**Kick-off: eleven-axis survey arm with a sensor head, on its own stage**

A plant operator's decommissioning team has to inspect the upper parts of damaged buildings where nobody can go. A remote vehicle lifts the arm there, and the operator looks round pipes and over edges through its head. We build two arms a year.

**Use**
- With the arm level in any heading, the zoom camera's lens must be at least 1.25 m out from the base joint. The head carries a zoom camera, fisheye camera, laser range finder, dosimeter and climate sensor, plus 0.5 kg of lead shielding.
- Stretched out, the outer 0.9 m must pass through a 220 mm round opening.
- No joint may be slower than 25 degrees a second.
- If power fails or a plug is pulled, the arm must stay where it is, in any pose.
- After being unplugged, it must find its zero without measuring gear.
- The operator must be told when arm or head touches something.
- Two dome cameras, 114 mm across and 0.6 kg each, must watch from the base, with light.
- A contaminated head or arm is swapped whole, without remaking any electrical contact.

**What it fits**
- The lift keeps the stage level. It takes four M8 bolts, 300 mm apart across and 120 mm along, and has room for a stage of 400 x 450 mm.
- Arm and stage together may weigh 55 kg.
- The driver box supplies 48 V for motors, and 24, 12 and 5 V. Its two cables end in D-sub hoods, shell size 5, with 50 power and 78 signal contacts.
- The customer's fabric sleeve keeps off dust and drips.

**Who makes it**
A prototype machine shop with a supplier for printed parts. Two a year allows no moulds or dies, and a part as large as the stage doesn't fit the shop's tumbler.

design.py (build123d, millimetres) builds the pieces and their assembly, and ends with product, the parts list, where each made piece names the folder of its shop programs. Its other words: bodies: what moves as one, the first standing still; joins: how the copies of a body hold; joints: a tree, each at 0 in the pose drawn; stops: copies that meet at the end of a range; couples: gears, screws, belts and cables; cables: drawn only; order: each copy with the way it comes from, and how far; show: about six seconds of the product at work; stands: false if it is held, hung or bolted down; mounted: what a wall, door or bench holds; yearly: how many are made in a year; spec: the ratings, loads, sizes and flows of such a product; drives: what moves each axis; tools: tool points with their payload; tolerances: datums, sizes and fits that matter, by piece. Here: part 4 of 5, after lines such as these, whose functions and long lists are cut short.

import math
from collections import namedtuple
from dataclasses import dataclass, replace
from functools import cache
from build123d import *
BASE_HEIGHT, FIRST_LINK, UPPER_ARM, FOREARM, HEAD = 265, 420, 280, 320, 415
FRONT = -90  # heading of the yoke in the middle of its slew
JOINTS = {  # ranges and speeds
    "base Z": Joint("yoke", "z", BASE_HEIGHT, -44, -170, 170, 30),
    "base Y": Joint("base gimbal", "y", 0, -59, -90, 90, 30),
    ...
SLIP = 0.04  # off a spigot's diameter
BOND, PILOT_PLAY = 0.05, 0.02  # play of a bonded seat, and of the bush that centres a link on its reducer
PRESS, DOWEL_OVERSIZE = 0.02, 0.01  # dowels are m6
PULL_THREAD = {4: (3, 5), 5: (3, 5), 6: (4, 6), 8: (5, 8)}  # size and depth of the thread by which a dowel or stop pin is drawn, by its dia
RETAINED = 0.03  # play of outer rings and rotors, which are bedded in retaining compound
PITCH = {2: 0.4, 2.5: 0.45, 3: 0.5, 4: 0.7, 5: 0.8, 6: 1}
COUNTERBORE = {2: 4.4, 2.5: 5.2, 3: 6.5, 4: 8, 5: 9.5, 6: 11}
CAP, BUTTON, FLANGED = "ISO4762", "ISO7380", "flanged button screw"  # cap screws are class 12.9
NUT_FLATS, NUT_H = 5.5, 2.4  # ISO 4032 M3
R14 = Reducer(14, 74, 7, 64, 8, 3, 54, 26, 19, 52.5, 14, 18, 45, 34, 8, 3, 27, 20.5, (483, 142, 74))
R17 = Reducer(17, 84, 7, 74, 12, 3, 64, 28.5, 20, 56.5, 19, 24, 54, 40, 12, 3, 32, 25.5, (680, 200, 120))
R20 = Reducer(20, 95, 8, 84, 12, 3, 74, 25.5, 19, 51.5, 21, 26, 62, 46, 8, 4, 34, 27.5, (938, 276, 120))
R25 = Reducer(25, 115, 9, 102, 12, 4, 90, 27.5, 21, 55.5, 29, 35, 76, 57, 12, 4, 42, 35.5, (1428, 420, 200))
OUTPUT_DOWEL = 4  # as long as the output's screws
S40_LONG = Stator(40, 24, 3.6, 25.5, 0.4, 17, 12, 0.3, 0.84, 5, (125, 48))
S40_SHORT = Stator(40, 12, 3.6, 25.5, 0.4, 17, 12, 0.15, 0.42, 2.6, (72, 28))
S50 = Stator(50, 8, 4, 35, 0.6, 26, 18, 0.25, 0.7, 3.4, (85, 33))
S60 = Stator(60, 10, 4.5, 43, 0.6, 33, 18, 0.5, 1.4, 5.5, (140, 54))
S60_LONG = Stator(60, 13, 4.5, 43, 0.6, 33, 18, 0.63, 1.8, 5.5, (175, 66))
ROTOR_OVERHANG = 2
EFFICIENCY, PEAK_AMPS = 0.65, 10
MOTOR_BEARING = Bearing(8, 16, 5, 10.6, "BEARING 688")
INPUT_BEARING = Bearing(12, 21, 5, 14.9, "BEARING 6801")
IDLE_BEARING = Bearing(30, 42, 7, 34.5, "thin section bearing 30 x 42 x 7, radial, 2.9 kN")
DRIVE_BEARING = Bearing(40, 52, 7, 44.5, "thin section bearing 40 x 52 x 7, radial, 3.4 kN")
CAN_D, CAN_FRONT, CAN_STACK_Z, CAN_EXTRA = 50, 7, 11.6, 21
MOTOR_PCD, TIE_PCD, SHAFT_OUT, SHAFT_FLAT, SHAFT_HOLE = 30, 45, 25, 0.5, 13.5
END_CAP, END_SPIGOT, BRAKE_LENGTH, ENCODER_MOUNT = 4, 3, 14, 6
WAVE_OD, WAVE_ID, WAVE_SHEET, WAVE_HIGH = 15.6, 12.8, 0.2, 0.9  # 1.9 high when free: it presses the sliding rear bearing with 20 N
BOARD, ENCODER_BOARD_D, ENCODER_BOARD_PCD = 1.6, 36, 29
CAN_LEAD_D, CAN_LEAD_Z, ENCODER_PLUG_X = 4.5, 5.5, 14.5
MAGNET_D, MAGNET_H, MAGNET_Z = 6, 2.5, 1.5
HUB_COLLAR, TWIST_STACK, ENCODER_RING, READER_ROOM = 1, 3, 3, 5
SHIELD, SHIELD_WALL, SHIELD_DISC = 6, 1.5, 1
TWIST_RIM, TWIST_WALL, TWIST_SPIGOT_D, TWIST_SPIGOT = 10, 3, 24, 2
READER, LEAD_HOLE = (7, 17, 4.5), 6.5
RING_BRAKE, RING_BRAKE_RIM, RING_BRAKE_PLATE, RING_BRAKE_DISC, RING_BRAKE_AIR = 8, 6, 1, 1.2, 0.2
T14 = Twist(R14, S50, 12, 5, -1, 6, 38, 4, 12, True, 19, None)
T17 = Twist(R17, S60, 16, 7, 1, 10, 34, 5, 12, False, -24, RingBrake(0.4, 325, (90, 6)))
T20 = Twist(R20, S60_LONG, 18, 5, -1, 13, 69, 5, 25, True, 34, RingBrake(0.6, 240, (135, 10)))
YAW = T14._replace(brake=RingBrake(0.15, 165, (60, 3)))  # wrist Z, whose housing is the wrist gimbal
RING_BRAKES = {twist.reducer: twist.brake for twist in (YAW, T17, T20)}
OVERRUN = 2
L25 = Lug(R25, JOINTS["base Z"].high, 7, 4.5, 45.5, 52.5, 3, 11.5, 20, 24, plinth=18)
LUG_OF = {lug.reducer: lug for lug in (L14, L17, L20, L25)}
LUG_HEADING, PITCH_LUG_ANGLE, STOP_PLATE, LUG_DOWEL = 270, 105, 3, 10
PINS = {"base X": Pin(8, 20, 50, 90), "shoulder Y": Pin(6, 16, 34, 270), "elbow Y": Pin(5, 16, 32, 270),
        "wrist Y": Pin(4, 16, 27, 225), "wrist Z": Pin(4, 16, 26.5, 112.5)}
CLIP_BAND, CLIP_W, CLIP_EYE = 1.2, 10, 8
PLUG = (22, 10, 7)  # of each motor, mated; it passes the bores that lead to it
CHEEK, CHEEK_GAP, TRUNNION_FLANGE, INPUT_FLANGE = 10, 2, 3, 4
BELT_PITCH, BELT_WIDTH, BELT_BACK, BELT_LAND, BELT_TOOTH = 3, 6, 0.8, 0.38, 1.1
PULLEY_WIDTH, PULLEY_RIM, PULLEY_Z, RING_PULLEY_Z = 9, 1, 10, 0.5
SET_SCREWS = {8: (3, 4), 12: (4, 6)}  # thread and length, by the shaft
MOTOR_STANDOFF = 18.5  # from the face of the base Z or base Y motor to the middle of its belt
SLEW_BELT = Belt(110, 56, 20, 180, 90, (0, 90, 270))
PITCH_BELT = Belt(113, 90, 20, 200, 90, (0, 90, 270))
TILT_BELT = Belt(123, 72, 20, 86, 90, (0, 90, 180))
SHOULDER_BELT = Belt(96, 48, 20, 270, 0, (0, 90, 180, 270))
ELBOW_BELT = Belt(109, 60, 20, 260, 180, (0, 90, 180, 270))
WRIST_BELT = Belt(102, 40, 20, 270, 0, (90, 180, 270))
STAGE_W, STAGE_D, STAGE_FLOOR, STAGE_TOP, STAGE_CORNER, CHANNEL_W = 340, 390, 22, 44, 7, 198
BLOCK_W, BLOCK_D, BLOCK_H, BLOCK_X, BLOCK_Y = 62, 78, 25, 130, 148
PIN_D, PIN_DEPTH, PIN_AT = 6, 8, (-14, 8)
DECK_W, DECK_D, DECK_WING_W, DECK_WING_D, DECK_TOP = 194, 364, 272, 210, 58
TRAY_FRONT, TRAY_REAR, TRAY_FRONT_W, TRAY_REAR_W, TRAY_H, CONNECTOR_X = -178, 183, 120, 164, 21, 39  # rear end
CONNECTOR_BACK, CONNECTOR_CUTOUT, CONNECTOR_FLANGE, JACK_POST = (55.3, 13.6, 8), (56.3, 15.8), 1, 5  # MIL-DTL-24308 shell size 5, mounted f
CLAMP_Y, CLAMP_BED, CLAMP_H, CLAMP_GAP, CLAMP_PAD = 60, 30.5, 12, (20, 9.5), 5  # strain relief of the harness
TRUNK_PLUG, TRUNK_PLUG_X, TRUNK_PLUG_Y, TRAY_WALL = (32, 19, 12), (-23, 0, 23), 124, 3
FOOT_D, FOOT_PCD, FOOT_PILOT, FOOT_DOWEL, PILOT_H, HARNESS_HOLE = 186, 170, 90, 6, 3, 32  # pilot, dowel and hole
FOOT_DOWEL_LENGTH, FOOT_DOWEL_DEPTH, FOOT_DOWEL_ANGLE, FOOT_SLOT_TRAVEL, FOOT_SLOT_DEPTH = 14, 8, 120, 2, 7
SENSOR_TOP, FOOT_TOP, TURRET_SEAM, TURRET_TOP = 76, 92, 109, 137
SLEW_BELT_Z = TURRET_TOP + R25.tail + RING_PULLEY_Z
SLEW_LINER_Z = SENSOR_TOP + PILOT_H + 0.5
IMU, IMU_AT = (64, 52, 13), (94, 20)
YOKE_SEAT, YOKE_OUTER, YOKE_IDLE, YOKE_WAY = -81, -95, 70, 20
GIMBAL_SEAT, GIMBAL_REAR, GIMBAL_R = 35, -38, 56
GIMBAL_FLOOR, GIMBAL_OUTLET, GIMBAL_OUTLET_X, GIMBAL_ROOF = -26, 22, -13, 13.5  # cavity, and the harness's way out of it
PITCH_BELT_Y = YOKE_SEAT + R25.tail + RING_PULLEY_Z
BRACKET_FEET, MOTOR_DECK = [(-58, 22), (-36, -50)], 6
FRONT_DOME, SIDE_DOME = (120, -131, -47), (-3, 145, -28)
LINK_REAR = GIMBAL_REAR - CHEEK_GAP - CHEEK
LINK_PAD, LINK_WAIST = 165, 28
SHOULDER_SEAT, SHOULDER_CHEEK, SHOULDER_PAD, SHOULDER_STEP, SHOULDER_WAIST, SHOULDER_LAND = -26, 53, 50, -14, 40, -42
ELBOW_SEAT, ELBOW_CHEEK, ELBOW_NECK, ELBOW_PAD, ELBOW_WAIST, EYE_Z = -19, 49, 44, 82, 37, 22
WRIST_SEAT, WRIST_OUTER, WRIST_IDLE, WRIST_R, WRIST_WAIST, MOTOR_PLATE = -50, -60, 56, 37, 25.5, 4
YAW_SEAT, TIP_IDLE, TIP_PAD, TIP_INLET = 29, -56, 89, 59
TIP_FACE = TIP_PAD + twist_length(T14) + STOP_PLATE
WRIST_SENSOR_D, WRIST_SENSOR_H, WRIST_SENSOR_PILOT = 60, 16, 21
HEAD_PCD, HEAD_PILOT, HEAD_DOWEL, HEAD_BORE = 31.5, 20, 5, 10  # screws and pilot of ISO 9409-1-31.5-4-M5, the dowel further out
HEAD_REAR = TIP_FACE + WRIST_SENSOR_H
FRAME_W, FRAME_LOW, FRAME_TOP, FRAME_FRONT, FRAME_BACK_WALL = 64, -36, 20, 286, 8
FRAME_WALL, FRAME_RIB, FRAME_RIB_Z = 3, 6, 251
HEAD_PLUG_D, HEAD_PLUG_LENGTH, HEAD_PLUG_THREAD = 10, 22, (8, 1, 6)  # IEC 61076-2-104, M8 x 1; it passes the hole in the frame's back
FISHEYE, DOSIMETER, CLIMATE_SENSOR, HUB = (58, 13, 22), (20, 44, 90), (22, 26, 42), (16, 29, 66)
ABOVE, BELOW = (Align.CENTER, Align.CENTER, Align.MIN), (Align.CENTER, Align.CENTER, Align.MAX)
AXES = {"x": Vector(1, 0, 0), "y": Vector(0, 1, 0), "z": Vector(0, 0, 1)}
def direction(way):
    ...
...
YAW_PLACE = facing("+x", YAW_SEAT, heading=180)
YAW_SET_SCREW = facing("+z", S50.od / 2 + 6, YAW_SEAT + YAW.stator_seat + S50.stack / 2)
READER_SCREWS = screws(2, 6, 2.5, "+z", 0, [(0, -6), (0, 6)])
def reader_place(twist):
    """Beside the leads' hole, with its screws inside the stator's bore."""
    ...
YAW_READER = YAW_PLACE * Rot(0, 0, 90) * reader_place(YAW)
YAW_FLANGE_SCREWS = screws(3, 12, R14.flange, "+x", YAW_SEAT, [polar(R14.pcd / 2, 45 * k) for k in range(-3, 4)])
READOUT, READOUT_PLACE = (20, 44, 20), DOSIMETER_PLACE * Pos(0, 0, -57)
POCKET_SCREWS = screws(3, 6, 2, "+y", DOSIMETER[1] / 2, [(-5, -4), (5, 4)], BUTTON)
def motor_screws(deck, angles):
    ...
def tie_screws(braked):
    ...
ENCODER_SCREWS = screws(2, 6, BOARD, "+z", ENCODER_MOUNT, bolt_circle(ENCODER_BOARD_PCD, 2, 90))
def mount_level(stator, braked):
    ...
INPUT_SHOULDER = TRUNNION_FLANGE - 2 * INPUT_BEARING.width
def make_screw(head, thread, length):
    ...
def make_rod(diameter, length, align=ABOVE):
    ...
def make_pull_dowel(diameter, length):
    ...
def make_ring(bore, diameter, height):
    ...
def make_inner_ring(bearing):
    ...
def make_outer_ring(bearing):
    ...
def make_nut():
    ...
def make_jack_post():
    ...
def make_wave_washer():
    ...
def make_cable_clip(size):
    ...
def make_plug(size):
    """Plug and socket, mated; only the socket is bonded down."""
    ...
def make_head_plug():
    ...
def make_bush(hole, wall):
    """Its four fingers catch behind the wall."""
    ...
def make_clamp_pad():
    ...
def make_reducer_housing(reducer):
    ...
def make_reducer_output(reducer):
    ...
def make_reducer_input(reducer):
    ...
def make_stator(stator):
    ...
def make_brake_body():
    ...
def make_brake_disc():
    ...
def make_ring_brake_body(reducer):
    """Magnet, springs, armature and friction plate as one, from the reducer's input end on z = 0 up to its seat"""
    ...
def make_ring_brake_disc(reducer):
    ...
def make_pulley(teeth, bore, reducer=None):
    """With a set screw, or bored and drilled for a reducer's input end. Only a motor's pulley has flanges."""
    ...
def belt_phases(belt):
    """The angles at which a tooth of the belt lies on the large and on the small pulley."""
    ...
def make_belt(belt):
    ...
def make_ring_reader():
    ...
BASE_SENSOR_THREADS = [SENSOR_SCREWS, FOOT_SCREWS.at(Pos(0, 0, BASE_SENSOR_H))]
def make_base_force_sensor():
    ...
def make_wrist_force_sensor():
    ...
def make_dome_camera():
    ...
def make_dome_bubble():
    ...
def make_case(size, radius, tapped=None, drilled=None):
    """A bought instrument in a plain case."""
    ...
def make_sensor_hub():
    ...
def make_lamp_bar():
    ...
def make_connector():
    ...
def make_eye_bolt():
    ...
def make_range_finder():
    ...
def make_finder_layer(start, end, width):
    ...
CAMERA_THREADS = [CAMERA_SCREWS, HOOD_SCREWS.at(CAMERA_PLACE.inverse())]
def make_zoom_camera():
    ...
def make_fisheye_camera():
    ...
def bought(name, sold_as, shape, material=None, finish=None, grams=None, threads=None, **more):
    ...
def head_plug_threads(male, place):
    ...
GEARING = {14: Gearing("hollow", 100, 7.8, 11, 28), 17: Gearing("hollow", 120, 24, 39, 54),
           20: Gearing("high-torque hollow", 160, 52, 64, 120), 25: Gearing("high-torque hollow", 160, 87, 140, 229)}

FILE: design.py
for unit in (R14, R17, R20, R25):
    gear = GEARING[unit.size]
    sold = f"strain wave reducer, {gear.series} unit {unit.size}, {gear.ratio} to 1, {gear.nominal} N m, bore {unit.bore}, with pilot bore, and dowel holes in output and flange"
    sold += ", pilot recess and three M2 in its back" * (unit in RING_BRAKES)
    bought(f"Reducer {unit.size} housing", sold, (make_reducer_housing, unit), "alloy steel", "bright steel", unit.grams[0],
           brake_screws(unit).at(Pos(0, 0, unit.tail)).threads() if unit in RING_BRAKES else None)
    bought(f"Reducer {unit.size} output", sold, (make_reducer_output, unit), "bearing steel", "bright steel", unit.grams[1],
           output_screws(unit, "+z", unit.out).threads(1.5 * unit.out_thread))
    bought(f"Reducer {unit.size} input", sold, (make_reducer_input, unit), "alloy steel", "bright steel", unit.grams[2],
           input_screws(unit, 8).at(Pos(0, 0, unit.tail)).threads(4.5))
for unit in (S40_LONG, S40_SHORT, S50, S60, S60_LONG):
    sold = f"frameless torque motor {unit.od} x {unit.stack}, bore {unit.rotor_bore}, {unit.rated} N m, 48 V {unit.amps} A"
    bought(f"Stator {unit.od}x{unit.stack}", sold, (make_stator, unit), "laminated silicon steel", "copper", unit.grams[0])
    bought(f"Rotor {unit.od}x{unit.stack}", sold, (make_ring, unit.rotor_bore, unit.bore - 2 * unit.gap, unit.stack + 2 * ROTOR_OVERHANG),
           "steel ring with neodymium magnets", "nickel", unit.grams[1])
for unit, grams in ((MOTOR_BEARING, None), (INPUT_BEARING, None), (IDLE_BEARING, 12.5), (DRIVE_BEARING, 16)):
    bought(f"Bearing {unit.bore} inner ring", unit.bought, (make_inner_ring, unit), "bearing steel", "ground steel", grams)
    bought(f"Bearing {unit.bore} outer ring", unit.bought, (make_outer_ring, unit), "bearing steel", "ground steel", grams)
for teeth, bore, grams in ((20, 8, 6), (48, 12, 36), (60, 12, 58), (72, 12, 86)):
    size = SET_SCREWS[bore][0]
    bought(f"Pulley {teeth}T", f"timing pulley HTD 3M, {teeth} teeth, 6 mm belt, hubless, bore {bore}", (make_pulley, teeth, bore + SLIP), "aluminium 6061",
           "aluminium", grams, [{"male": False, "d": size, "pitch": PITCH[size], "from": [bore / 2, 0, 0], "to": [teeth * BELT_PITCH / math.tau - 1, 0, 0]}])
for teeth, unit, grams in ((40, R14, 20), (56, R25, 28), (90, R25, 112)):
    bought(f"Ring pulley {teeth}T", f"timing pulley HTD 3M, {teeth} teeth, 6 mm belt, stepped bore with bolt holes", (make_pulley, teeth, unit.bore, unit),
           "aluminium 6061", "aluminium", grams)
for unit in (SLEW_BELT, PITCH_BELT, TILT_BELT, SHOULDER_BELT, ELBOW_BELT, WRIST_BELT):
    bought(f"Belt {unit.teeth}T", f"timing belt round-tooth 3 mm, 6 wide, endless, {unit.teeth * BELT_PITCH} long, {unit.teeth} teeth", (make_belt, unit),
           "rubber", "black rubber", 4, flexible=True)
# A brake holds at least 1.5 times its joint's largest moment from weight, and stops the lowering arm within its reducer's peak torque.
BRAKES = {**dict.fromkeys(("base Y", "base X", "shoulder Y"), ("Brake", 0.3)), "elbow Y": ("Elbow brake", 0.15), "wrist Y": ("Wrist brake", 0.1)}
for name, torque in BRAKES.values():
    sold = f"slim spring-applied brake {torque} N m, 24 V 5 W"
    bought(f"{name} body", sold, (make_brake_body,), "mild steel S235", "zinc steel", 115)
    bought(f"{name} disc", sold, (make_brake_disc,), "steel hub, aluminium disc with linings", "black linings", 12)
# The ring brakes and the wrist brake are of the over-excited kind: 24 V opens them, and 8 V holds them open.
for unit, brake in RING_BRAKES.items():
    sold = f"thin spring-applied ring brake {brake.torque} N m, {unit.brake_d} x {RING_BRAKE}, for a hub of {unit.collar}, 24 V, 1.1 W when held open"
    bought(f"Ring brake {unit.size} body", sold, (make_ring_brake_body, unit), "mild steel S235", "zinc steel", brake.grams[0])
    bought(f"Ring brake {unit.size} disc", sold, (make_ring_brake_disc, unit), "steel disc with linings", "black linings", brake.grams[1])
RING_ENCODER = "absolute magnetic ring encoder with reader, 5 V, ring bore {}"
DOME = "pan-tilt-zoom dome network camera 12 V 10 W"
FINDER = "scanning laser range finder 5 V 2.5 W, USB"
bought("Wave washer", f"wave spring washer for bearing 625, {WAVE_OD} x {WAVE_ID} x {WAVE_SHEET}, 20 N", (make_wave_washer,), "spring steel", "bright steel", 0.098, flexible=True)
bought("Motor plug", "keyed in-line plug and socket with latch, 3 contacts 10 A, 6 contacts 2 A", (make_plug, PLUG), "PA6", "black plastic", 4)
bought("Power trunk plug", "coded in-line plug and socket with latch, 28 crimp contacts 10 A", (make_plug, TRUNK_PLUG), "PA6", "black plastic", 16)
bought("Signal trunk plug", "coded in-line plug and socket with latch, screened, 28 crimp contacts 3 A", (make_plug, TRUNK_PLUG), "PA6", "black plastic", 16)
bought("Head plug", "keyed circular plug M8 with coupling screw, screened, 8 contacts 1.5 A", (make_head_plug,), "brass", "nickel", 8, head_plug_threads(True, Location()))
bought("Nut M3", "ISO4032 M3", (make_nut,), finish="stainless steel")
bought("Encoder magnet", "diametric encoder magnet 6 x 2.5", (make_rod, MAGNET_D, MAGNET_H), "neodymium", "nickel", 0.5)
for unit, grams in ((S50, 7), (S60, 10)):
    bore = round(unit.rotor_bore + 2 * SHIELD_WALL)
    bought(f"Encoder ring {unit.rotor_bore}", RING_ENCODER.format(bore), (make_ring, bore + RETAINED, unit.bore - 1, ENCODER_RING), "stainless steel 430", "black plastic", grams)
    bought(f"Encoder reader {unit.rotor_bore}", f"encoder read head 5 V for ring {bore}, RS-485, counts turns", (make_ring_reader,), "FR4", "green plastic", 2)
for name, hole, wall in (("Wall", BUSH_HOLE, FRAME_WALL), ("Cheek", BUSH_HOLE, CHEEK), ("Camera", COUNTERBORE[5], FRAME_RIB), ("Gimbal", GIMBAL_OUTLET, GIMBAL_ROOF),
                         ("Trunnion", TRUNNION_BORE, TRUNNION_FLANGE + CHEEK + CHEEK_GAP + IDLE_BEARING.width)):
    bought(f"{name} bush", f"nylon snap-in cable bush for a {hole} hole, {wall} long", (make_bush, hole, wall), "PA6", "black plastic", 1)
for size, length in SET_SCREWS.values():
    bought(f"Set screw M{size}", f"ISO4026 M{size}x{length}", (make_rod, size, length, BELOW))
bought("Clamp pad", f"self-adhesive EPDM foam rubber, {CLAMP_PAD} thick", (make_clamp_pad,), "EPDM foam", "black rubber")  # the bundles squeeze it by 20 to 40%
bought("Foot dowel", f"ISO2338 {FOOT_DOWEL}x{FOOT_DOWEL_LENGTH}", (make_rod, FOOT_DOWEL + DOWEL_OVERSIZE, FOOT_DOWEL_LENGTH))
bought("Head dowel", f"ISO2338 {HEAD_DOWEL}x12", (make_rod, HEAD_DOWEL + DOWEL_OVERSIZE, 12))
for size in (R14.thread, R25.thread):
    bought(f"Lug dowel {size}x{LUG_DOWEL}", f"hardened dowel pin {size} m6 x {LUG_DOWEL}, steel, ISO 8734", (make_rod, size + DOWEL_OVERSIZE, LUG_DOWEL),
           "bearing steel", "ground steel")
bought("Base force sensor", "six-axis force sensor 2 kN 300 N m, 12 V", (make_base_force_sensor,), "aluminium", "aluminium", 1100,
       [thread for fixing in BASE_SENSOR_THREADS for thread in fixing.threads()])
bought("Wrist force sensor", "six-axis force sensor 300 N 15 N m, 12 V", (make_wrist_force_sensor,), "aluminium", "aluminium", 130,
       HEAD_SCREWS.at(Pos(0, 0, WRIST_SENSOR_H)).threads())
bought("Inertial sensor", "inertial measurement unit 12 V 1 W", (make_case, IMU, 0.5, None, IMU_SCREWS), "aluminium", "aluminium", 90)
bought("Power connector", "D-sub connector, 50 machined contacts, 10 A", (make_connector,), "steel", "zinc steel", 30)
bought("Signal connector", "D-sub connector, high density, 78 contacts, 3 A", (make_connector,), "steel", "zinc steel", 30)
bought("Jack post", "hexagon jack post M3, male and female, for locking a D-sub hood", (make_jack_post,), "brass", "nickel", 1,
       [{"male": male, "d": 3, "pitch": PITCH[3], "from": [0, 0, start], "to": [0, 0, end]} for male, start, end in ((True, -JACK_POSTS.length, 0), (False, JACK_POST, 1))])
# The plastic cases have metal inserts for their screws
bought("Dome camera", DOME, (make_dome_camera,), "ABS", "#dcdcd8 plastic", 480, DOME_SCREWS.threads())
bought("Dome bubble", DOME, (make_dome_bubble,), "PC", "#17161a plastic", 120)
bought("Lamp bar", "LED bar lamp 12 V 2 W", (make_lamp_bar,), "aluminium", "aluminium", 35, BAR_END_SCREWS.threads())
bought("Eye bolt", "long-neck eye screw M5, yellow zinc", (make_eye_bolt,), "steel", "brass", 14,
       [{"male": True, "d": 5, "pitch": 0.8, "from": [0, 0, -9], "to": [0, 0, 0]}])
bought("Range finder", FINDER, (make_range_finder,), "PC", "black plastic", 130, FINDER_SCREWS.threads())
bought("Range finder collar", FINDER, (make_finder_layer, 55, 62, 41), "PC", "#e2571e plastic", 15)
bought("Range finder lid", FINDER, (make_finder_layer, 62, 70, 38), "PC", "black plastic", 15)
bought("Zoom camera", "zoom block camera 12 V 4 W", (make_zoom_camera,), "PC", "black plastic", 260, [thread for fixing in CAMERA_THREADS for thread in fixing.threads()])
bought("Fisheye camera", "fisheye USB camera 5 V 1 W", (make_fisheye_camera,), "ABS", "black plastic", 22, FISHEYE_SCREWS.threads())
bought("Sensor hub", "USB and LAN hub 12 V 2 W", (make_sensor_hub,), "aluminium", "grey paint", 45, HUB_SCREWS.threads() + head_plug_threads(False, HUB_SOCKET))
bought("Climate sensor", "temperature and humidity sensor 5 V, USB", (make_case, CLIMATE_SENSOR, 2, CLIMATE_SCREWS), "ABS", "#dcdcd8 plastic", 25, CLIMATE_SCREWS.threads())
bought("Dosimeter", "gamma dosimeter with infrared port and its own cell", (make_case, DOSIMETER, 1, POCKET_SCREWS), "ABS", "#dcdcd8 plastic", 80, POCKET_SCREWS.threads())
bought("Infrared reader", "infrared receiver 5 V, USB", (make_case, READOUT, 1, POCKET_SCREWS), "ABS", "black plastic", 15, POCKET_SCREWS.threads())


# ================================================================ assembly, from the stage outward
FRAMES, PARENTS = {"stage": Location()}, {}
frame, parent = TURRET * Rot(0, 0, FRONT), "stage"
for joint_name, joint in JOINTS.items():
    frame = frame * Pos(0, 0, joint.rise) * Rot(*(AXES[joint.axis] * joint.angle))
    FRAMES[joint.link], PARENTS[joint_name], parent = frame, parent, joint.link

PLACES, BODIES, JOINS, ORDER = {}, {"stage": []}, [], []
SPINDLES, COUPLES, DRIVES, STOPS = [], [], [], []
OUTPUTS, LUGS, MOTORS = {}, {}, {}
FAR = 150  # a piece is clear of the rest after this travel


def heading(frame, *move):
    return list((frame * Pos(*(move or (0, 0, 1)))).position - frame.position)


def copy_of(piece, body, place):
    PLACES.setdefault(piece, []).append(place)
    name = f"{piece}-{len(PLACES[piece])}"
    BODIES.setdefault(body, []).append(name)
    return name


def step(names, frame, way="+z", travel=FAR):
    """The copies come in from way, or along a list of moves read from their place outward."""
    if isinstance(way, str):
        ORDER.append({"put": names, "from": heading(frame, *direction(way)), "travel": travel})
    else:
        ORDER.append({"put": names, "path": [heading(frame, *move) for move in way]})


def fit(piece, body, place, way="+z", travel=FAR, **joins):
    name = copy_of(piece, body, place)
    step([name], place, way, travel)
    JOINS.extend([name, other, how] for how, other in joins.items())
    return name


def fit_group(name, first, frame, way="+z", travel=FAR):
    """What was put together since step first is built aside, and comes in as one."""
    ORDER[first:] = [{"group": name, "steps": ORDER[first:]}]
    step(["@" + name], frame, way, travel)


def fasten(fixing, body, frame=None, way="+z"):
    size = f"M{fixing.thread:g}x{fixing.length:g}"
    shape = (make_screw, fixing.head, fixing.thread, fixing.length)
    if fixing.head == FLANGED:
        piece = bought(f"Flanged screw {size}", f"{FLANGED} {size}", shape, "alloy steel", "blackened steel", 1,
                       [{"male": True, "d": fixing.thread, "pitch": PITCH[fixing.thread], "from": [0, 0, -fixing.length], "to": [0, 0, 0]}])
    else:
        piece = bought(f"{'Cap' if fixing.head == CAP else 'Button'} screw {size}", f"{fixing.head} {size}", shape,
                       finish="blackened steel" if fixing.head == CAP else "stainless steel")
    sides = {}
    for place in fixing.at(frame or FRAMES[body]).heads:
        sides.setdefault(tuple(round(v, 3) for v in heading(place)), []).append(place)
    for places in sides.values():
        step([copy_of(piece, body, place) for place in places], places[0], way)


def fit_sleeve(hole, length, body, place, wall):
    """Lines a hole that leads pass; place is on its inner end."""
    piece = bought(f"Lead sleeve {hole:g}x{length:g}", f"rubber cable sleeve for a {hole:g} hole, {length:g} long", (make_ring, hole - 1, hole - BOND, length),
                   "nitrile rubber", "black rubber")
    fit(piece, body, place, glue=wall)


def fit_dowel(diameter, length, body, place, wall, way="+z"):
    fit(bought(f"Dowel {diameter}x{length}", f"ISO2338 {diameter}x{length}", (make_rod, diameter + DOWEL_OVERSIZE, length)), body, place, way, press=wall)


def pull_dowel(kind, diameter, length):
    sold = f"hardened pull dowel {diameter} m6 x {length}, internal thread M{PULL_THREAD[diameter][0]}, vented, DIN 7979 D (ISO 8735)"
    return bought(f"{kind} {diameter}x{length}", sold, (make_pull_dowel, diameter, length), "bearing steel", "ground steel")


def fit_clip(link, fixing=None):
    size, place = CLIPS[link]
    piece = bought(f"Cable clip {size}", f"nylon P-clip {size} mm, {CLIP_W} wide, M4, black", (make_cable_clip, size), "PA6", "black plastic", 1)
    fit(piece, link, FRAMES[link] * place, travel=20)
    fasten(fixing or clip_screws(size).at(place), link, way="+z" if fixing else [(0, 0, 20), (0, FAR, 0)])


def fit_plug(joint, wall, side="-x"):
    link, place = PLUGS[joint]
    fit("Motor plug", link, FRAMES[link] * place, [(0, 0, 3), tuple(direction(side) * FAR)], glue=wall)


def list_stops(joint, *pairs):
    """The two copies that meet at the joint's low stop, and at its high one."""
    axis = JOINTS[joint]
    for end, pair in ((axis.low - OVERRUN, pairs[0]), (axis.high + OVERRUN, pairs[-1])):
        STOPS.append({"joint": joint, "at": end - axis.angle, "between": list(pair)})


def fit_stop_pin(joint, body, way, level, fork, housing):
    diameter, length, radius, angle = PINS[joint]
    piece = pull_dowel("Stop pin", diameter, length)
    list_stops(joint, (fit(piece, body, FRAMES[body] * facing(way, level, *polar(radius, angle)) * Pos(0, 0, -length), travel=length + 1, press=fork), housing))


def fasten_flange(joint, fixing, body, lug=None, *places):
    """Screws a reducer down, with its stop lugs."""
    for place in places:
        foot, first = place * Pos(0, 0, lug.reducer.flange), len(ORDER)
        name = fit(f"Stop lug {lug.reducer.size}", body, foot)
        for spot in lug_dowel_spots(lug):
            fit(f"Lug dowel {lug.reducer.thread}x{LUG_DOWEL}", body, foot * Pos(*spot, min(lug.foot, LUG_DOWEL / 2) - LUG_DOWEL), "-z", press=name)
        fit_group(name.lower(), first, foot, [(0, 0, 20), (FAR, 0, 0)])
        LUGS.setdefault(joint, []).append(name)
        fasten(lug_screws(lug), body, foot)
        fixing = fixing.without(lug_screws(lug).at(foot))
    fasten(fixing, body, Location())


def centre_link(joint, link, dowels=1, way="+z"):
    """Pilot bush and dowel put a link on its reducer's axis and clock it, before its screws go in.

    A twist joint's link lifts off with both. A fork slides off sideways, once bush, dowel and stop pin are drawn the way they came.
    """
    reducer, body, face = OUTPUTS[joint]
    fixing = output_screws(reducer, "+z", 0)
    if JOINTS[joint].axis == "z":
        fit(f"Pilot bush {reducer.size}", body, face, way, glue=link)
    else:
        fit("Pilot bush 14" if joint == "wrist Y" else f"Fork bush {reducer.size}", body, face, way)
    for spot in dowel_spots(reducer)[:dowels]:
        fit(pull_dowel("Dowel", OUTPUT_DOWEL, fixing.length), body, face * Pos(*spot, fixing.grip - fixing.length), way, press=link)
    if joint in LUGS:
        list_stops(joint, *[(link, lug) for lug in LUGS[joint]])


def mount_link(joint, link, way="+z"):
    reducer, body, face = OUTPUTS[joint]
    centre_link(joint, link, way=way)
    fasten(output_screws(reducer, "+z", 0), body, face)
    return link


def fit_bearing(bearing, place, outer_body, housing, inner_body, shaft, way="+z"):
    """With no housing to be bedded in, the outer ring slides in its seat."""
    rings = [copy_of(f"Bearing {bearing.bore} outer ring", outer_body, place), copy_of(f"Bearing {bearing.bore} inner ring", inner_body, place)]
    step(rings, place, way)
    JOINS.extend([[rings[0], housing, "glue"]] * bool(housing) + [[rings[1], shaft, "press"]])


def way_in(place, travel, aside):
    """Straight along z, or, where the yoke is in the way, from the side and only the last stretch along z."""
    if aside is None:
        return "+z" if travel > 0 else "-z"
    return [(0, 0, travel), tuple((place.inverse() * Pos(place.position + Vector(aside) * FAR)).position)]


def fit_trunnion(piece, bearing, place, body, inner_body, housing, aside=None):
    first = len(ORDER)
    plug = fit(piece, body, place)
    fit_bearing(bearing, place * Pos(0, 0, -CHEEK - CHEEK_GAP - bearing.width), inner_body, housing, body, plug, "-z")
    fit_group(plug.lower(), first, place, way_in(place, 32.1, aside))
    fasten(trunnion_screws(bearing), body, place, way_in(place, 9, aside))
    return plug


def spindle(name, body, place):
    SPINDLES.append({"name": name, "type": "hinge", "on": body, "moves": name, "at": list(place.position), "axis": heading(place)})


def fit_reducer(joint, reducer, place, body, output, output_body, carrier, spin=None, way="+z"):
    """The housing rides on body and the output on output_body; the input runs in carrier."""
    names = [copy_of(f"Reducer {reducer.size} housing", body, place), copy_of(f"Reducer {reducer.size} output", output_body, output),
             copy_of(f"Reducer {reducer.size} input", joint + " input", spin or place)]
    step(names, place, way)
    spindle(joint + " input", carrier, place)
    OUTPUTS[joint] = (reducer, output_body, output * Pos(0, 0, reducer.out))
    link = JOINTS[joint].link
    sense = round(Vector(heading(place)).dot(Vector(heading(FRAMES[link], *AXES[JOINTS[joint].axis])))) * (1 if output_body == link else -1)
    COUPLES.append({"follows": joint + " input", "drive": joint, "ratio": -sense * (GEARING[reducer.size].ratio + (carrier == output_body)),
                    "between": [names[2], names[1] if output_body == link else names[0]], "unit": True})


def rate_drive(joint, reducer, stator, motor, belt=1, braked=False):
    """Rated is the motor's all-day torque through the gearing, up to the reducer's largest average torque."""
    gear = GEARING[reducer.size]
    gain, burst = gear.ratio * belt * EFFICIENCY, min(stator.peak, stator.rated * PEAK_AMPS / stator.amps)
    DRIVES.append({"joint": joint, "by": motor, "rated": min(gear.average, int(stator.rated * gain)), "peak": min(gear.peak, int(burst * gain)),
                   "speed": JOINTS[joint].speed, "brake": braked})


def fit_pulley(teeth, shaft, body, place, aside=None):
    first, (thread, length) = len(ORDER), SET_SCREWS[shaft]
    pulley = fit(f"Pulley {teeth}T", body, place)
    fit(f"Set screw M{thread}", body, place * facing("+x", shaft / 2 - SHAFT_FLAT + length))
    fit_group(pulley.lower(), first, place, way_in(place, -12, aside))
    return pulley

def build_motor(joint, body, place, spin, stator, braked):
    """Builds a housed motor with its brake and encoder; gives its stator and rotor."""
    turning, rotor_body = place * Rot(0, 0, spin), joint + " rotor"
    length, size, end = "Long" if stator is S40_LONG else "Short", f"{stator.od}x{stator.stack}", CAN_EXTRA + stator.stack
    can = fit(f"{length} motor can", body, place)
    wound = fit(f"Stator {size}", body, place * Pos(0, 0, CAN_STACK_Z), glue=can)
    fit_sleeve(CAN_LEAD_D, (CAN_D - stator.od) / 2, body, place * facing("+x", stator.od / 2, 0, end - CAN_LEAD_Z), can)
    first = len(ORDER)
    shaft = fit(f"{length} {'brake' if braked else 'motor'} shaft", rotor_body, turning)
    rotor = fit(f"Rotor {size}", rotor_body, place * Pos(0, 0, CAN_STACK_Z - ROTOR_OVERHANG), glue=shaft)
    fit_bearing(MOTOR_BEARING, place * Pos(0, 0, CAN_FRONT - MOTOR_BEARING.width), body, can, rotor_body, shaft, "-z")
    fit_bearing(MOTOR_BEARING, place * Pos(0, 0, end - END_SPIGOT), body, None, rotor_body, shaft)
    fit_group(rotor_body, first, place)
    fit("Wave washer", body, place * Pos(0, 0, end - END_SPIGOT + MOTOR_BEARING.width))
    fit("Motor end cap", body, place * Pos(0, 0, end))
    if braked:
        kind = BRAKES[joint][0]
        brake = [copy_of(f"{kind} body", body, place * Pos(0, 0, end + END_CAP)), copy_of(f"{kind} disc", rotor_body, turning * Pos(0, 0, end + END_CAP))]
        step(brake, place)
        JOINS.append([brake[1], shaft, "glue"])
    mount = place * Pos(0, 0, mount_level(stator, braked))
    fit("Encoder magnet", rotor_body, mount * Pos(0, 0, MAGNET_Z), glue=shaft)
    fit("Encoder mount", body, mount)
    fasten(tie_screws(braked), body, place * Pos(0, 0, end))
    fit("Encoder board", body, mount * Pos(0, 0, ENCODER_MOUNT))
    fasten(ENCODER_SCREWS, body, mount)
    spindle(rotor_body, body, place)
    MOTORS[joint] = (body, place, stator, braked)
    return [wound, rotor]


def fit_belt_motor(joint, reducer, body, plane, belt, large_pulley, stator, braked, deck, standoff=MOTOR_STANDOFF, carrier=None, way="+z"):
    """plane lies in the middle of the belt, with x and z toward the motor. A carrier (piece, screws) comes in with its motor."""
    place, phase, first = plane * Pos(belt.span, 0, standoff) * Rot(0, 0, belt.leads), belt_phases(belt)[1], len(ORDER)
    motor = build_motor(joint, body, place, phase - belt.leads, stator, braked)
    fixing = motor_screws(deck, [angle - belt.leads for angle in belt.screws])
    if carrier:
        step([copy_of(carrier[0], body, FRAMES[body])], place, "-z")
        fasten(fixing, body, place)
        small_pulley = fit_pulley(belt.small, MOTOR_BEARING.bore, joint + " rotor", plane * Pos(belt.span, 0, 0) * Rot(0, 0, phase))
        fit_group(joint + " motor", first, FRAMES[body], "-y")
        fasten(carrier[1], body)
    else:
        fit_group(joint + " motor", first, FRAMES[body], way)
        fasten(fixing, body, place)
        small_pulley = fit_pulley(belt.small, MOTOR_BEARING.bore, joint + " rotor", plane * Pos(belt.span, 0, 0) * Rot(0, 0, phase))
    band = copy_of(f"Belt {belt.teeth}T", body, plane)
    # The slack belt is laid round the motor's pulley and slid sideways onto the plain large one; then the motor is drawn back and locked.
    ORDER.append({"put": [band], "in_place": "wound"})
    COUPLES.append({"follows": joint + " rotor", "drive": joint + " input", "between": [small_pulley, large_pulley], "belt": band})
    rate_drive(joint, reducer, stator, motor, belt.large / belt.small, braked)


def cheek_drive(joint, reducer, base, way, level, plane, belt, clock=0, start=0, path="+z", lugs=()):
    """The reducer sits in the parent link, its flange turned by clock and its output by start, with the large pulley on its input end."""
    parent, link = PARENTS[joint], JOINTS[joint].link
    place, pulley_place = base * facing(way, level, heading=clock), plane * Rot(0, 0, belt_phases(belt)[0])
    if Vector(heading(place)).dot(Vector(heading(plane))) < 0:
        pulley_place *= Rot(180, 0, 0)
    tail = pulley_place * Pos(0, 0, -RING_PULLEY_Z)
    fit_reducer(joint, reducer, place, parent, FRAMES[link] * facing(way, level, heading=start), link, parent, tail * Pos(0, 0, -reducer.tail), path)
    fasten_flange(joint, flange_screws(reducer, "+z", 0).at(place), parent, L25, *[base * facing(way, level, heading=angle) for angle in lugs])
    pulley = fit(f"Ring pulley {belt.large}T", joint + " input", pulley_place, "-z")
    fasten(input_screws(reducer, 8, BUTTON), joint + " input", tail)
    return pulley


def inner_reducer(joint, reducer, inner, fork, way, level, belt):
    """The reducer sits in the link between a fork's cheeks; gives the place of its input end."""
    spin = FRAMES[fork] * facing(way, level, heading=belt.heading) * Rot(0, 0, belt_phases(belt)[0])
    fit_reducer(joint, reducer, FRAMES[inner] * facing(way, level), inner, FRAMES[fork] * facing(way, level), fork, fork, spin)
    return spin * Pos(0, 0, reducer.tail)


def fit_input_shaft(joint, reducer, piece, tail):
    shaft = fit(piece, joint + " input", tail, "-z")
    fasten(input_screws(reducer, 8), joint + " input", tail)
    return shaft


def fork_drive(joint, reducer, inner, housing, fork, way, cheek, belt, shaft, stator, aside=None):
    """The reducer's input runs through the fork's second cheek to the belt."""
    turning, outside = joint + " input", FRAMES[fork] * facing(opposite(way), cheek)
    plane = FRAMES[fork] * facing(way, cheek, heading=belt.heading) * Pos(0, 0, -PULLEY_Z)
    plug = fit_trunnion("Drive trunnion", DRIVE_BEARING, outside, fork, inner, housing, aside)
    for k in range(2):
        fit_bearing(INPUT_BEARING, outside * Pos(0, 0, INPUT_SHOULDER + k * INPUT_BEARING.width), fork, plug, turning, shaft, way_in(outside, 21, aside))
    pulley = fit_pulley(belt.large, INPUT_BEARING.bore, turning, plane * Rot(0, 0, belt_phases(belt)[0]), aside)
    fit_belt_motor(joint, reducer, fork, plane, belt, pulley, stator, True, CHEEK, CHEEK + PULLEY_Z, way="+y" if aside else way)


def pitch_drive(joint, reducer, piece, carrier, level, cheek, belt, shaft_piece, stator):
    inner, fork, first = JOINTS[joint].link, PARENTS[joint], len(ORDER)
    housing = fit(piece, inner, FRAMES[inner])
    fit_clip(inner)
    tail = inner_reducer(joint, reducer, inner, fork, "-y", level, belt)
    fasten(flange_screws(reducer, "-y", level), inner)
    fit_group(inner, first, FRAMES[fork], over("+y"))
    mount_link(joint, carrier)
    fit_stop_pin(joint, fork, "+y", cheek, carrier, housing)
    fork_drive(joint, reducer, inner, housing, fork, "-y", cheek, belt, fit_input_shaft(joint, reducer, shaft_piece, tail), stator)
    return housing


def fit_stator(joint, twist, place, reader, **joins):
    body, stator = PARENTS[joint], twist.stator
    fit(f"Encoder reader {stator.rotor_bore}", body, reader)
    fasten(READER_SCREWS, body, reader)
    return fit(f"Stator {stator.od}x{stator.stack}", body, place * Pos(0, 0, twist.stator_seat), **joins)


def coaxial_drive(joint, twist, wound, place, output):
    """Brake and rotor hang on the reducer's input end, and come into the housing with it."""
    reducer, stator, body, turning = twist.reducer, twist.stator, PARENTS[joint], joint + " input"
    tail, first = place * Pos(0, 0, reducer.tail), len(ORDER)
    fit_reducer(joint, reducer, place, body, output, JOINTS[joint].link, body)
    if twist.brake:
        step([copy_of(f"Ring brake {reducer.size} body", body, tail), copy_of(f"Ring brake {reducer.size} disc", turning, tail)], tail, "-z")
        fasten(brake_screws(reducer), body, tail)
    hub = fit("Yaw rotor hub" if twist is YAW else f"Rotor hub {reducer.size}", turning, tail, "-z")
    fasten(hub_screws(twist), turning, tail)
    rotor = fit(f"Rotor {stator.od}x{stator.stack}", turning, tail * Pos(0, 0, twist.rotor_end), "-z", glue=hub)
    shield = fit(f"Rotor shield {stator.od}", turning, tail * Pos(0, 0, twist.rotor_end), "-z", glue=hub)
    fit(f"Encoder ring {stator.rotor_bore}", turning, tail * Pos(0, 0, twist.rotor_end - SHIELD), "-z", glue=shield)
    fit_group(joint + " reducer", first, place)
    rate_drive(joint, reducer, stator, [wound, rotor], braked=bool(twist.brake))


def twist_drive(joint, twist, piece, pad, link, through=True):
    """A joint that is screwed on from below comes as a finished module; the others come with their stator, and then take the reducer."""
    body, reducer, first = PARENTS[joint], twist.reducer, len(ORDER)
    place = FRAMES[body] * Pos(0, 0, pad - twist.foot)
    clocked, sleeve = place * Rot(0, 0, reducer.half_pitch), twist.end - twist.drop + twist.pad * through

    def mount():
        fit_group(joint + " module", first + 1, place)
        fasten(foot_screws(twist, pad), body)

    fit_dowel(twist.foot_thread, 10, body, FRAMES[body] * Pos(twist.dowel_x, 0, pad - 5.5), link)
    housing = fit(piece, body, place)
    fit(f"Liner {reducer.size}", body, place * Pos(0, 0, twist.foot - TWIST_SPIGOT), "-z", glue=housing)
    fit_sleeve(LEAD_HOLE, sleeve, body, place * Pos(*lead_spot(twist), twist.reader_seat - sleeve), housing)
    if twist.brake:
        fit_sleeve(LEAD_HOLE, (twist.barrel - reducer.body) / 2, body, place * brake_outlet(twist), housing)
    wound = fit_stator(joint, twist, place, place * reader_place(twist), glue=housing)
    if not twist.from_below:
        mount()
    coaxial_drive(joint, twist, wound, clocked, place * Rot(0, 0, JOINTS[joint].angle))
    fasten_flange(joint, flange_screws(reducer, "+z", 0).at(clocked), body, LUG_OF[reducer], place * Rot(0, 0, LUG_HEADING))
    if twist.from_below:
        mount()


def fit_screwed(piece, body, way, fixing, place=Location(), frame=Location()):
    name = fit(piece, body, FRAMES[body] * place, way)
    fasten(fixing.at(frame), body)
    return name


def fit_unit(piece, body, place, fixing, way="+z"):
    """A piece whose screw pattern is given in its own frame."""
    return fit_screwed(piece, body, way, fixing, place, place)


def over(side):
    """A link slides in beside the hollow shaft's end, then across onto the output."""
    return [tuple(direction(side) * 1.5), (0, 0, 2 * FAR)]


def assemble_stage():
    fit("Stage", "stage", Location())
    tray = fit_screwed("Cable tray", "stage", "+z", TRAY_SCREWS)
    for kind, place in zip(("Power", "Power", "Signal"), TRUNK_PLUG_PLACES):
        fit(f"{kind} trunk plug", "stage", place, glue=tray)
    fit_screwed("Connector panel", "stage", "+z", PANEL_SCREWS)
    for piece, place in zip(("Power connector", "Signal connector"), CONNECTOR_PLACES):
        fit(piece, "stage", place)
        step([copy_of("Jack post", "stage", post) for post in JACK_POSTS.at(place).heads], place)
    first = len(ORDER)
    clamp = fit("Harness clamp", "stage", Location())
    fit("Clamp pad", "stage", Pos(0, CLAMP_Y, CLAMP_BED + CLAMP_GAP[1]), "-z", glue=clamp)
    fit_group("harness clamp", first, Location())
    first = len(ORDER)
    fit("Deck", "stage", Location())
    sensor = fit_unit("Base force sensor", "stage", TURRET * Pos(0, 0, DECK_TOP), SENSOR_SCREWS)
    fit("Foot dowel", "stage", TURRET * Pos(*FOOT_DOWEL_AT, SENSOR_TOP - FOOT_DOWEL_DEPTH), glue=sensor)  # in retaining compound: a press would overload the sensor
    fit_group("deck", first, Location())
    fasten(DECK_SCREWS, "stage")
    fasten(CLAMP_SCREWS, "stage")
    fit_unit("Deck hatch", "stage", HATCH_PLACE, HATCH_SCREWS)
    for place in EDGE_PLATE_PLACES:
        fit_unit("Deck edge plate", "stage", place, EDGE_PLATE_SCREWS)
    for side, piece in ((1, "Right corner block"), (-1, "Left corner block")):
        for place in BLOCK_PLACES[side]:
            block = fit_unit(piece, "stage", place, BLOCK_SCREWS[side])
            fit("Locating pin", "stage", place * Pos(side * PIN_AT[0], PIN_AT[1], BLOCK_H), press=block)


def assemble_turret():
    first, plane = len(ORDER), TURRET * facing("+z", SLEW_BELT_Z, heading=SLEW_BELT.heading)
    fit_plug("base Z", fit("Turret", "stage", TURRET))
    pulley = cheek_drive("base Z", R25, TURRET * Pos(0, 0, BASE_HEIGHT), "+z", TURRET_TOP - BASE_HEIGHT, plane, SLEW_BELT, R25.half_pitch,
                         lugs=[FRONT + LUG_HEADING])
    fit_belt_motor("base Z", R25, "stage", plane, SLEW_BELT, pulley, S40_LONG, False, MOTOR_DECK)
    fit("Turret base", "stage", TURRET, "-z")
    flange = fit("Foot flange", "stage", TURRET * Pos(0, 0, SENSOR_TOP), "-z")
    fasten(TURRET_SCREWS, "stage", TURRET)
    fit("Liner 25", "stage", TURRET * Pos(0, 0, SLEW_LINER_Z), "-z", glue=flange)
    fit_group("turret", first, TURRET)
    fasten(FOOT_SCREWS, "stage", TURRET * Pos(0, 0, SENSOR_TOP))
    fit_unit("Inertial sensor", "stage", TURRET * Pos(*IMU_AT, FOOT_TOP + IMU[2] / 2), IMU_SCREWS)


def assemble_base():
    yoke, gimbal, link = FRAMES["yoke"], FRAMES["base gimbal"], FRAMES["first link"]
    carrier = mount_link("base Z", fit("Yoke", "yoke", yoke))
    fit_screwed("Yoke pad", "yoke", "+z", PAD_SCREWS)
    fit_screwed("Belt guard", "yoke", "-y", BELT_GUARD_SCREWS)
    plane = yoke * facing("-y", PITCH_BELT_Y, heading=PITCH_BELT.heading)
    pulley = cheek_drive("base Y", R25, yoke, "+y", YOKE_SEAT, plane, PITCH_BELT, 0, 75, [(0, 0, 40), (0, -FAR, 0)], [90 + PITCH_LUG_ANGLE, 90 - PITCH_LUG_ANGLE])
    fit_belt_motor("base Y", R25, "yoke", plane, PITCH_BELT, pulley, S40_LONG, True, MOTOR_DECK, carrier=("Motor bracket", BRACKET_SCREWS))
    body = mount_link("base Y", fit("Base gimbal", "base gimbal", gimbal, over("+y")), way_in(OUTPUTS["base Y"][2], 55, heading(gimbal, *AXES["x"])))
    plug = fit_trunnion("Idle trunnion", IDLE_BEARING, yoke * facing("+y", YOKE_IDLE), "yoke", "base gimbal", body)
    fit("Trunnion bush", "yoke", yoke * facing("+y", YOKE_IDLE + TRUNNION_FLANGE), snap=plug)
    fit_unit("Input guard", "base gimbal", INPUT_GUARD_PLACE, INPUT_GUARD_SCREWS)
    fit("Gimbal bush", "base gimbal", gimbal * facing("+z", GIMBAL_R, GIMBAL_OUTLET_X), snap=body)
    fit_clip("base gimbal", GIMBAL_CLIP_SCREW)
    first, aside = len(ORDER), heading(gimbal)
    shaft = fit_input_shaft("base X", R25, "Tilt input shaft", inner_reducer("base X", R25, "base gimbal", "first link", "+x", GIMBAL_SEAT, TILT_BELT))
    fit_group("base X reducer", first, gimbal, "+x")
    fasten(flange_screws(R25, "+x", GIMBAL_SEAT), "base gimbal")
    first = len(ORDER)
    fork = fit("First link", "first link", link)
    twist_drive("shoulder Z", T20, "Shoulder z housing", LINK_PAD, fork)
    fit_clip("first link")
    for joint in ("base X", "shoulder Z"):
        fit_plug(joint, fork, "+y")
    fit_group("first link", first, link, over("+x"))
    mount_link("base X", fork)
    fit_stop_pin("base X", "first link", "-x", LINK_REAR, fork, body)
    fork_drive("base X", R25, "base gimbal", body, "first link", "+x", LINK_REAR, TILT_BELT, shaft, S40_LONG, aside)
    fit("Tilt belt cover", "first link", link, [(-15, 0, 0), (0, 0, 2 * FAR)])
    fasten(TILT_COVER_SCREWS, "first link", way=way_in(link * TILT_COVER_SCREWS.places[0], 25, aside))
    fit_plug("base Y", carrier, "+x")


def fit_fork(piece, joint, motor, side="-x"):
    """A fork on a twist joint's output, with the clip of its loop and the plug of its motor."""
    link = JOINTS[joint].link
    fork = mount_link(joint, fit(piece, link, FRAMES[link]))
    if link in CLIPS:
        fit_clip(link)
    fit_plug(motor, fork, side)
    return fork


def assemble_arm():
    fork = fit_fork("Shoulder fork", "shoulder Z", "shoulder Y")
    body = pitch_drive("shoulder Y", R20, "Shoulder body", fork, SHOULDER_SEAT, SHOULDER_CHEEK, SHOULDER_BELT, "Shoulder input shaft", S40_LONG)
    fit_plug("shoulder X", body, "+z")
    twist_drive("shoulder X", T17, "Twist housing", SHOULDER_PAD, body, through=False)
    fork = fit_fork("Upper arm", "shoulder X", "elbow Y")
    body = pitch_drive("elbow Y", R17, "Elbow body", fork, ELBOW_SEAT, ELBOW_CHEEK, ELBOW_BELT, "Elbow input shaft", S40_SHORT)
    fit("Eye bolt", "elbow body", FRAMES["elbow body"] * facing("-x", -R17.od / 2, 0, EYE_Z, heading=20))
    fit_plug("wrist X", body, "-y")
    twist_drive("wrist X", T17, "Twist housing", ELBOW_PAD, body)


def assemble_wrist():
    fork, gimbal, tip = FRAMES["wrist fork"], FRAMES["wrist gimbal"], FRAMES["tip fork"]
    carrier = fit_fork("Wrist fork", "wrist X", "wrist Y", "-y")
    belt_y = WRIST_SEAT + R14.tail + RING_PULLEY_Z
    plane = fork * facing("+y", belt_y, heading=WRIST_BELT.heading)
    pulley = cheek_drive("wrist Y", R14, fork, "+y", WRIST_SEAT, plane, WRIST_BELT, R14.half_pitch, 90 + R14.half_pitch, [(0, 0, 40), (0, -FAR, 0)])
    fit("Wrist motor guard", "wrist fork", fork, "+x")
    fasten(GUARD_SCREWS, "wrist fork")
    fit_belt_motor("wrist Y", R14, "wrist fork", plane, WRIST_BELT, pulley, S40_SHORT, True, MOTOR_PLATE, WRIST_OUTER - belt_y, ("Motor plate", PLATE_SCREWS))
    body = fit("Wrist gimbal", "wrist gimbal", gimbal, over("+y"))
    centre_link("wrist Y", body, 2, [(0, 0, 28), (*polar(FAR, 90 + R14.half_pitch), 0)])
    fasten(WRIST_OUTPUT_SCREWS, "wrist gimbal")
    fit_stop_pin("wrist Y", "wrist fork", "+y", WRIST_IDLE, carrier, body)
    plug = fit_trunnion("Idle trunnion", IDLE_BEARING, fork * facing("+y", WRIST_IDLE), "wrist fork", "wrist gimbal", body)
    fit("Trunnion bush", "wrist fork", fork * facing("+y", WRIST_IDLE + TRUNNION_FLANGE), snap=plug)
    fit_plug("wrist Z", body)
    wound = fit_stator("wrist Z", YAW, gimbal * YAW_PLACE, gimbal * YAW_READER)
    fit("Set screw M4", "wrist gimbal", gimbal * YAW_SET_SCREW)  # this stator lies over the gimbal's screws, so it isn't bonded
    coaxial_drive("wrist Z", YAW, wound, gimbal * YAW_PLACE, tip * facing("+x", YAW_SEAT))
    fasten(YAW_FLANGE_SCREWS, "wrist gimbal")
    first = len(ORDER)
    carrier = fit("Tip fork", "tip fork", tip)
    twist_drive("tip X", T14, "Tip housing", TIP_PAD, carrier)
    fit_plug("tip X", carrier)
    fit_group("tip fork", first, tip, over("+x"))
    mount_link("wrist Z", carrier)
    fit_stop_pin("wrist Z", "tip fork", "-x", TIP_IDLE, carrier, body)
    plug = fit_trunnion("Idle trunnion", IDLE_BEARING, tip * facing("-x", TIP_IDLE), "tip fork", "wrist gimbal", body)
    fit("Trunnion bush", "tip fork", tip * facing("-x", TIP_IDLE - TRUNNION_FLANGE), snap=plug)
    fit("Cheek bush", "tip fork", tip * facing("-x", TIP_IDLE, 0, TIP_INLET), snap=carrier)


def assemble_head():
    head, from_below = FRAMES["head"], [(0, 0, 15), (-FAR, 0, 0)]
    face = OUTPUTS["tip X"][2]
    plate = fit("Tip stop plate", "head", face)
    fit(pull_dowel("Dowel", OUTPUT_DOWEL, 12), "head", face * Pos(*dowel_spots(R14)[0], -4), press=plate)
    list_stops("tip X", (plate, *LUGS["tip X"]))
    fit_unit("Wrist force sensor", "head", Pos(0, 0, TIP_FACE), WRIST_SENSOR_SCREWS)
    first = len(ORDER)
    carrier = fit("Head frame", "head", head)
    fit("Head dowel", "head", head * Pos(*HEAD_DOWEL_AT, HEAD_REAR - 5), "-z", press=carrier)
    fit_group("head frame", first, head)
    fasten(HEAD_SCREWS.at(Pos(0, 0, HEAD_REAR)), "head")
    fit_sleeve(CAN_LEAD_D, 5, "head", head * facing("+x", FRAME_W / 2 - 5, *READOUT_LEAD), carrier)
    fit_unit("Sensor hub", "head", HUB_PLACE, HUB_SCREWS, "+x")
    fit("Head plug", "head", head * HEAD_PLUG_PLACE, from_below)
    for place in BUSH_PLACES:
        fit("Wall bush", "head", head * place, snap=carrier)
    for turn in HALF_TURNS:
        fit_unit("Tip cover", "head", turn, TIP_COVER_SCREWS, "+x")
    step([copy_of(piece, "head", head * FINDER_PLACE) for piece in ("Range finder", "Range finder collar", "Range finder lid")], head, "+y")
    fasten(FINDER_SCREWS.at(FINDER_PLACE), "head")
    fit("Camera bush", "head", head * facing("+z", FRAME_FRONT, *CAMERA_INLET), snap=carrier)
    fit_screwed("Camera cradle", "head", "+z", CRADLE_SCREWS)
    fit_unit("Fisheye camera", "head", FISHEYE_PLACE, FISHEYE_SCREWS, "-y")
    fit_unit("Zoom camera", "head", CAMERA_PLACE, CAMERA_SCREWS, "+y")
    fit_screwed("Camera hood", "head", "+y", HOOD_SCREWS)
    fit_screwed("Lens plate", "head", "+z", LENS_PLATE_SCREWS)
    for place in LAMP_PLACES:
        fit_unit("Lamp housing", "head", place, LAMP_SCREWS, "+y")
        fit_unit("Lamp board", "head", place * Pos(0, 0, LAMP_FLOOR), LAMP_BOARD_SCREWS)
    fit_screwed("Dosimeter case", "head", "-x", CASE_SCREWS)
    fit_unit("Climate sensor", "head", CLIMATE_PLACE, CLIMATE_SCREWS, "+y")
    fit_unit("Dosimeter", "head", DOSIMETER_PLACE, POCKET_SCREWS, "-y")
    fit_unit("Infrared reader", "head", READOUT_PLACE, POCKET_SCREWS, "-y")

def assemble_covers():
    for piece, way in (("Slew front cover", "-y"), ("Slew rear cover", "+y")):
        fit(piece, "stage", TURRET, [tuple(direction(way) * 35), (-FAR, 0, 0)])
        top, side = SLEW_COVER_SCREWS[way]
        fasten(top, "stage", TURRET, [(0, 0, 35), tuple(direction(way) * FAR)])  # a straight driver reaches it with the yoke turned aside
        fasten(side, "stage", TURRET)
    fit_screwed("Cable elbow", "yoke", "+y", ELBOW_CAP_SCREWS)
    for body, fixings, pieces in (("first link", LINK_COVER_SCREWS, ("Link front cover", "Link rear cover")),
                                  ("shoulder body", SHOULDER_COVER_SCREWS, ("Shoulder front cover", "Shoulder rear cover")),
                                  ("shoulder fork", FORK_COVER_SCREWS, ("Fork belt cover", "Fork side cover")),
                                  ("elbow body", FOREARM_COVER_SCREWS, ("Forearm left cover", "Forearm right cover")),
                                  ("upper arm", ARM_COVER_SCREWS, ("Arm belt cover", "Arm side cover"))):
        for piece, (way, fixing) in zip(pieces, fixings.items()):
            fit_screwed(piece, body, way, fixing)
    for body, fixing in (("first link", LINK_SEAM_SCREWS), ("shoulder body", SHOULDER_SEAM_SCREWS)):
        for place in fixing.at(FRAMES[body]).places:
            fit("Nut M3", body, place * Pos(0, 0, -NUT_H), "-z")
        fasten(fixing, body)
    fit_screwed("Tilt cap", "first link", "+x", TILT_CAP_SCREWS)
    fit_screwed("Wrist belt cover", "wrist fork", "-y", WRIST_COVER_SCREWS)
    fit_screwed("Wrist cap", "wrist fork", "+y", WRIST_CAP_SCREWS)
    fit_screwed("Cable guide", "wrist fork", "+y", GUIDE_SCREWS)
    fit_screwed("Yaw cap", "tip fork", "+x", YAW_CAP_SCREWS)


def assemble_shelves():
    yoke = FRAMES["yoke"]
    for piece, dome, bars, fixing, way in (("Front shelf", FRONT_DOME, FRONT_BARS, FRONT_SHELF_SCREWS, "+x"), ("Side shelf", SIDE_DOME, SIDE_BARS, SIDE_SHELF_SCREWS, "+y")):
        fit_screwed(piece, "yoke", way, fixing)
        step([copy_of(part, "yoke", yoke * Pos(*dome)) for part in ("Dome camera", "Dome bubble")], yoke)
        fasten(DOME_SCREWS.at(Pos(*dome)), "yoke")
        for place in bars:
            first = len(ORDER)
            bracket = fit("Lamp bracket", "yoke", yoke * place)
            fit_unit("Lamp bar", "yoke", place, BAR_END_SCREWS)
            fit_group(bracket.lower(), first, yoke)
            fasten(BAR_FOOT_SCREWS.at(place), "yoke")
    fit_screwed("Drum cover", "yoke", "+z", DRUM_SCREWS)
    fit_screwed("Pitch motor cover", "yoke", "-y", PITCH_COVER_SCREWS)


assemble_stage()
assemble_turret()
assemble_base()
assemble_arm()
assemble_wrist()
assemble_head()
assemble_covers()
assemble_shelves()


# ================================================================ harness
CABLES = []
CORD, LEAD, THIN_LEAD = 3, 2, 1.5
LINKS = list(FRAMES)
Spot = namedtuple("Spot", "link at along", defaults=[None])


class Bundle(namedtuple("Bundle", "panel_x plug clamp_x side sizes")):
    """Loose cores in a braided sleeve. Side is its place in the trunk, in diameters; sizes gives its diameter from a link outward."""

    def size(self, link):
        return min(size for start, size in self.sizes if LINKS.index(start) <= LINKS.index(link))


BASE_POWER = Bundle(-CONNECTOR_X - 8, TRUNK_PLUG_PLACES[0], -6.5, (0, 1), (("stage", 5), ("yoke", 4)))
ARM_POWER = Bundle(8 - CONNECTOR_X, TRUNK_PLUG_PLACES[1], -1, (-0.5, 0), (("stage", 6), ("shoulder fork", 5), ("elbow body", 4)))
SIGNAL = Bundle(CONNECTOR_X, TRUNK_PLUG_PLACES[2], 5.5, (0.5, 0), (("stage", 6.5), ("yoke", 5.5), ("shoulder fork", 5), ("wrist fork", 4.5)))


def on(frame, *points):
    """Points of a way that ride on a link; frame is the link, or (link, place)."""
    link, place = (frame, FRAMES[frame]) if isinstance(frame, str) else frame
    return [Spot(link, (place * Pos(*spot)).position) for spot in points]


def aimed(frame, way, *spot):
    """One point, which the cable passes along an axis of the frame."""
    place = FRAMES[frame] if isinstance(frame, str) else frame[1]
    return [on(frame, spot)[0]._replace(along=Vector(heading(place, *direction(way))))]


def through_clip(link, way):
    size, place = CLIPS[link]
    return aimed((link, FRAMES[link] * place), way, 0, 0, size / 2 + CLIP_BAND)


def tangents(way):
    runs = [b.at - a.at for a, b in zip(way, way[1:])]
    return [(a / a.length ** 2 + b / b.length ** 2).normalized() if spot.along is None else spot.along for spot, a, b in zip(way, runs[:1] + runs, runs + runs[-1:])]


def lay(diameter, way, finish="black rubber"):
    CABLES.append({"d": diameter, "finish": finish, "through": [[spot.link, list(spot.at), list(along)] for spot, along in zip(way, tangents(way))]})


# The bundles twist in the lined bores of five axes. Each loop lies between two clips: 185 long across base X, where it leaves the
# gimbal by a bush, and 235 and 160 at shoulder Y and the elbow, where it rolls behind the joint.
TRUNK = [  # link, the axis along which a narrow way puts the bundles side by side, points and ways through clips
    ("stage", None, (-6, 0, 35), (-10, -60, 31), (3, -76, 36), (5, -91, 77)),
    ("yoke", None, (-3, -3, -140), (2, 0, -104), (2, 17, -94), (-5, 37, -81), (-1, 57, -58), (0, 71, -53), (-1, 82, -36), (1, 81, -22), (1, 80, -8), (0, 67, 5)),
    ("base gimbal", None, (2, 47, 4), (-12, 31, 8), (-15, 19, 9), "-y", (-15, 0, GIMBAL_R), (-2, 11, 74)),
    ("first link", None, (21, 45, 73), (35, 41, 105), (28, 52, 128), (11, 47, 142), "+y", (0, 7, 150), (-1, -2, 166), (-2, -1, 189)),
    ("shoulder fork", None, (-1, 0, -186), (-1, -2, -159), (13, -14, -137), (30, -32, -110), (35, -36, -99)),
    ("shoulder fork", "+y", "-y"),
    ("shoulder fork", None, (-12, -35, -60), (-60, -36, -46), (-84, -25, -18)),
    ("shoulder body", None, (-68, 6, -52), (-38, 24, -51)),
    ("shoulder body", "+y", "-y", (26, 21, -37), (45, 11, -9), (44, 2, 16), (36.5, 0, 33), (23, 0, 41.5), (7.5, 0, 43), (-0.5, 0, 50), (-3, 0, 61.5), (-1, 0, 78)),
    ("upper arm", None, (2, 2, -162), (1, -2, -134), (8, -23, -114), (11, -33, -90), (4, -31, -65), "+y", (-41, -32, -36), (-49, -21, -4)),
    ("elbow body", None, (21, 10, -41), (39, 27, -27), "-y", (47, 25, 31), (41, 9, 50), (22, -3, 58), (7, -3, 67), (-1, -1, 88)),
    ("wrist fork", None, (0, -1, -168), (0, 4, -142), (0, 23, -132), (0, 44, -126)),
    ("wrist fork", "+x", (0, 60, -106), (0, 61, -86), (0, 66, -62), (0, 75, -36), (2.5, 74, -14), (4, 62, -2.5)),
    ("wrist gimbal", "+z", (4, 47, 0.5), (-4.5, 35, 0), (-20.5, 30.5, -0.5), (-30.5, 21, -0.5), (-34.5, 6.5, -1)),
    ("tip fork", None, (-46, -3, 0), (-64, 0.5, 3.5), (-74.5, 18, 17), (-74, 25, 37.5), (-70, 13, 54), (-56.5, 0, 59.5), (-36, 1.5, 63), (-21, 3, 73.5),
     (-7.5, 1.5, 78.5), (-1, 0, 90), (-1, 0, 110)),
    ("head", None, (-2, -1, 165), (-2, 0, 184), (-1, -5, 196), (-5, -9, 202)),
]


def trunk(bundle):
    rows = [(spot, across) for link, across, *points in TRUNK for stop in points for spot in (through_clip(link, stop) if isinstance(stop, str) else on(link, stop))]
    way, before = aimed("stage", "-y", bundle.panel_x, STAGE_D / 2 - CONNECTOR_BACK[2], CONNECTOR_PLACES[0].position.Z), AXES["x"]
    for end in (-1, 1):
        way += aimed(("stage", bundle.plug), "+x", end * TRUNK_PLUG[0] / 2, 0, 0)
    for y in (CLAMP_Y + 10, CLAMP_Y - 10):
        way += aimed("stage", "-y", bundle.clamp_x, y, CLAMP_BED + bundle.size("stage") / 2)
    for (spot, across), along in zip(rows, tangents([row[0] for row in rows])):
        across = Vector(heading(FRAMES[spot.link], *direction(across))) if across else before
        across = (across - along * across.dot(along)).normalized()
        before = across * math.copysign(1, across.dot(before))
        way.append(Spot(spot.link, spot.at + (before * bundle.side[0] + along.cross(before) * bundle.side[1]) * bundle.size(spot.link), along))
    return way + aimed(("head", FRAMES["head"] * HEAD_PLUG_PLACE), "-z", 0, 0, HEAD_PLUG_LENGTH)


WAYS = {bundle: trunk(bundle) for bundle in (BASE_POWER, ARM_POWER, SIGNAL)}
IN_PLUG = (1, 2)  # the points of each way between which its trunk plug lies
BREAKOUTS = {BASE_POWER: {0, *IN_PLUG}, ARM_POWER: {0, *IN_PLUG}, SIGNAL: {0, *IN_PLUG, len(WAYS[SIGNAL]) - 1}}
AT_PANEL = (0, STAGE_D / 2, STAGE_FLOOR + TRAY_H / 2)  # the leads that stay with the stage leave here, before the trunk plugs


def branch(bundle, diameter, way):
    """Cores that leave a bundle's sleeve, uncut, where their way begins."""
    breakout = min(range(len(WAYS[bundle])), key=lambda k: (WAYS[bundle][k].at - way[0].at).length)
    BREAKOUTS[bundle].add(breakout)
    lay(diameter, [WAYS[bundle][breakout], *way[1:]])


def phase_lead(stator):
    return 2 if stator.amps < 4 else 2.5


def housed_ends(joint, bend, way=None):
    """Last stretches of the leads of windings, brake and encoder; each turns in at bend, counted from its place on the rim."""
    body, place, stator, braked = MOTORS[joint]
    end, rim, board = CAN_EXTRA + stator.stack, CAN_D / 2, mount_level(stator, braked) + ENCODER_MOUNT + BOARD
    ends = [(phase_lead(stator), stator.od / 2 - 1, end - CAN_LEAD_Z), *[(THIN_LEAD, rim - 1, end + END_CAP + BRAKE_LENGTH / 2)] * braked,
            (THIN_LEAD, ENCODER_PLUG_X, board + 1.5)]

    def turn_in(z):
        frame = (body, place * Pos(rim, 0, z))
        return aimed(frame, way, *bend) if way else on(frame, bend)

    return [(diameter, turn_in(z) + aimed((body, place), "-x", rim, 0, z) + on((body, place), (radius, 0, z))) for diameter, radius, z in ends]
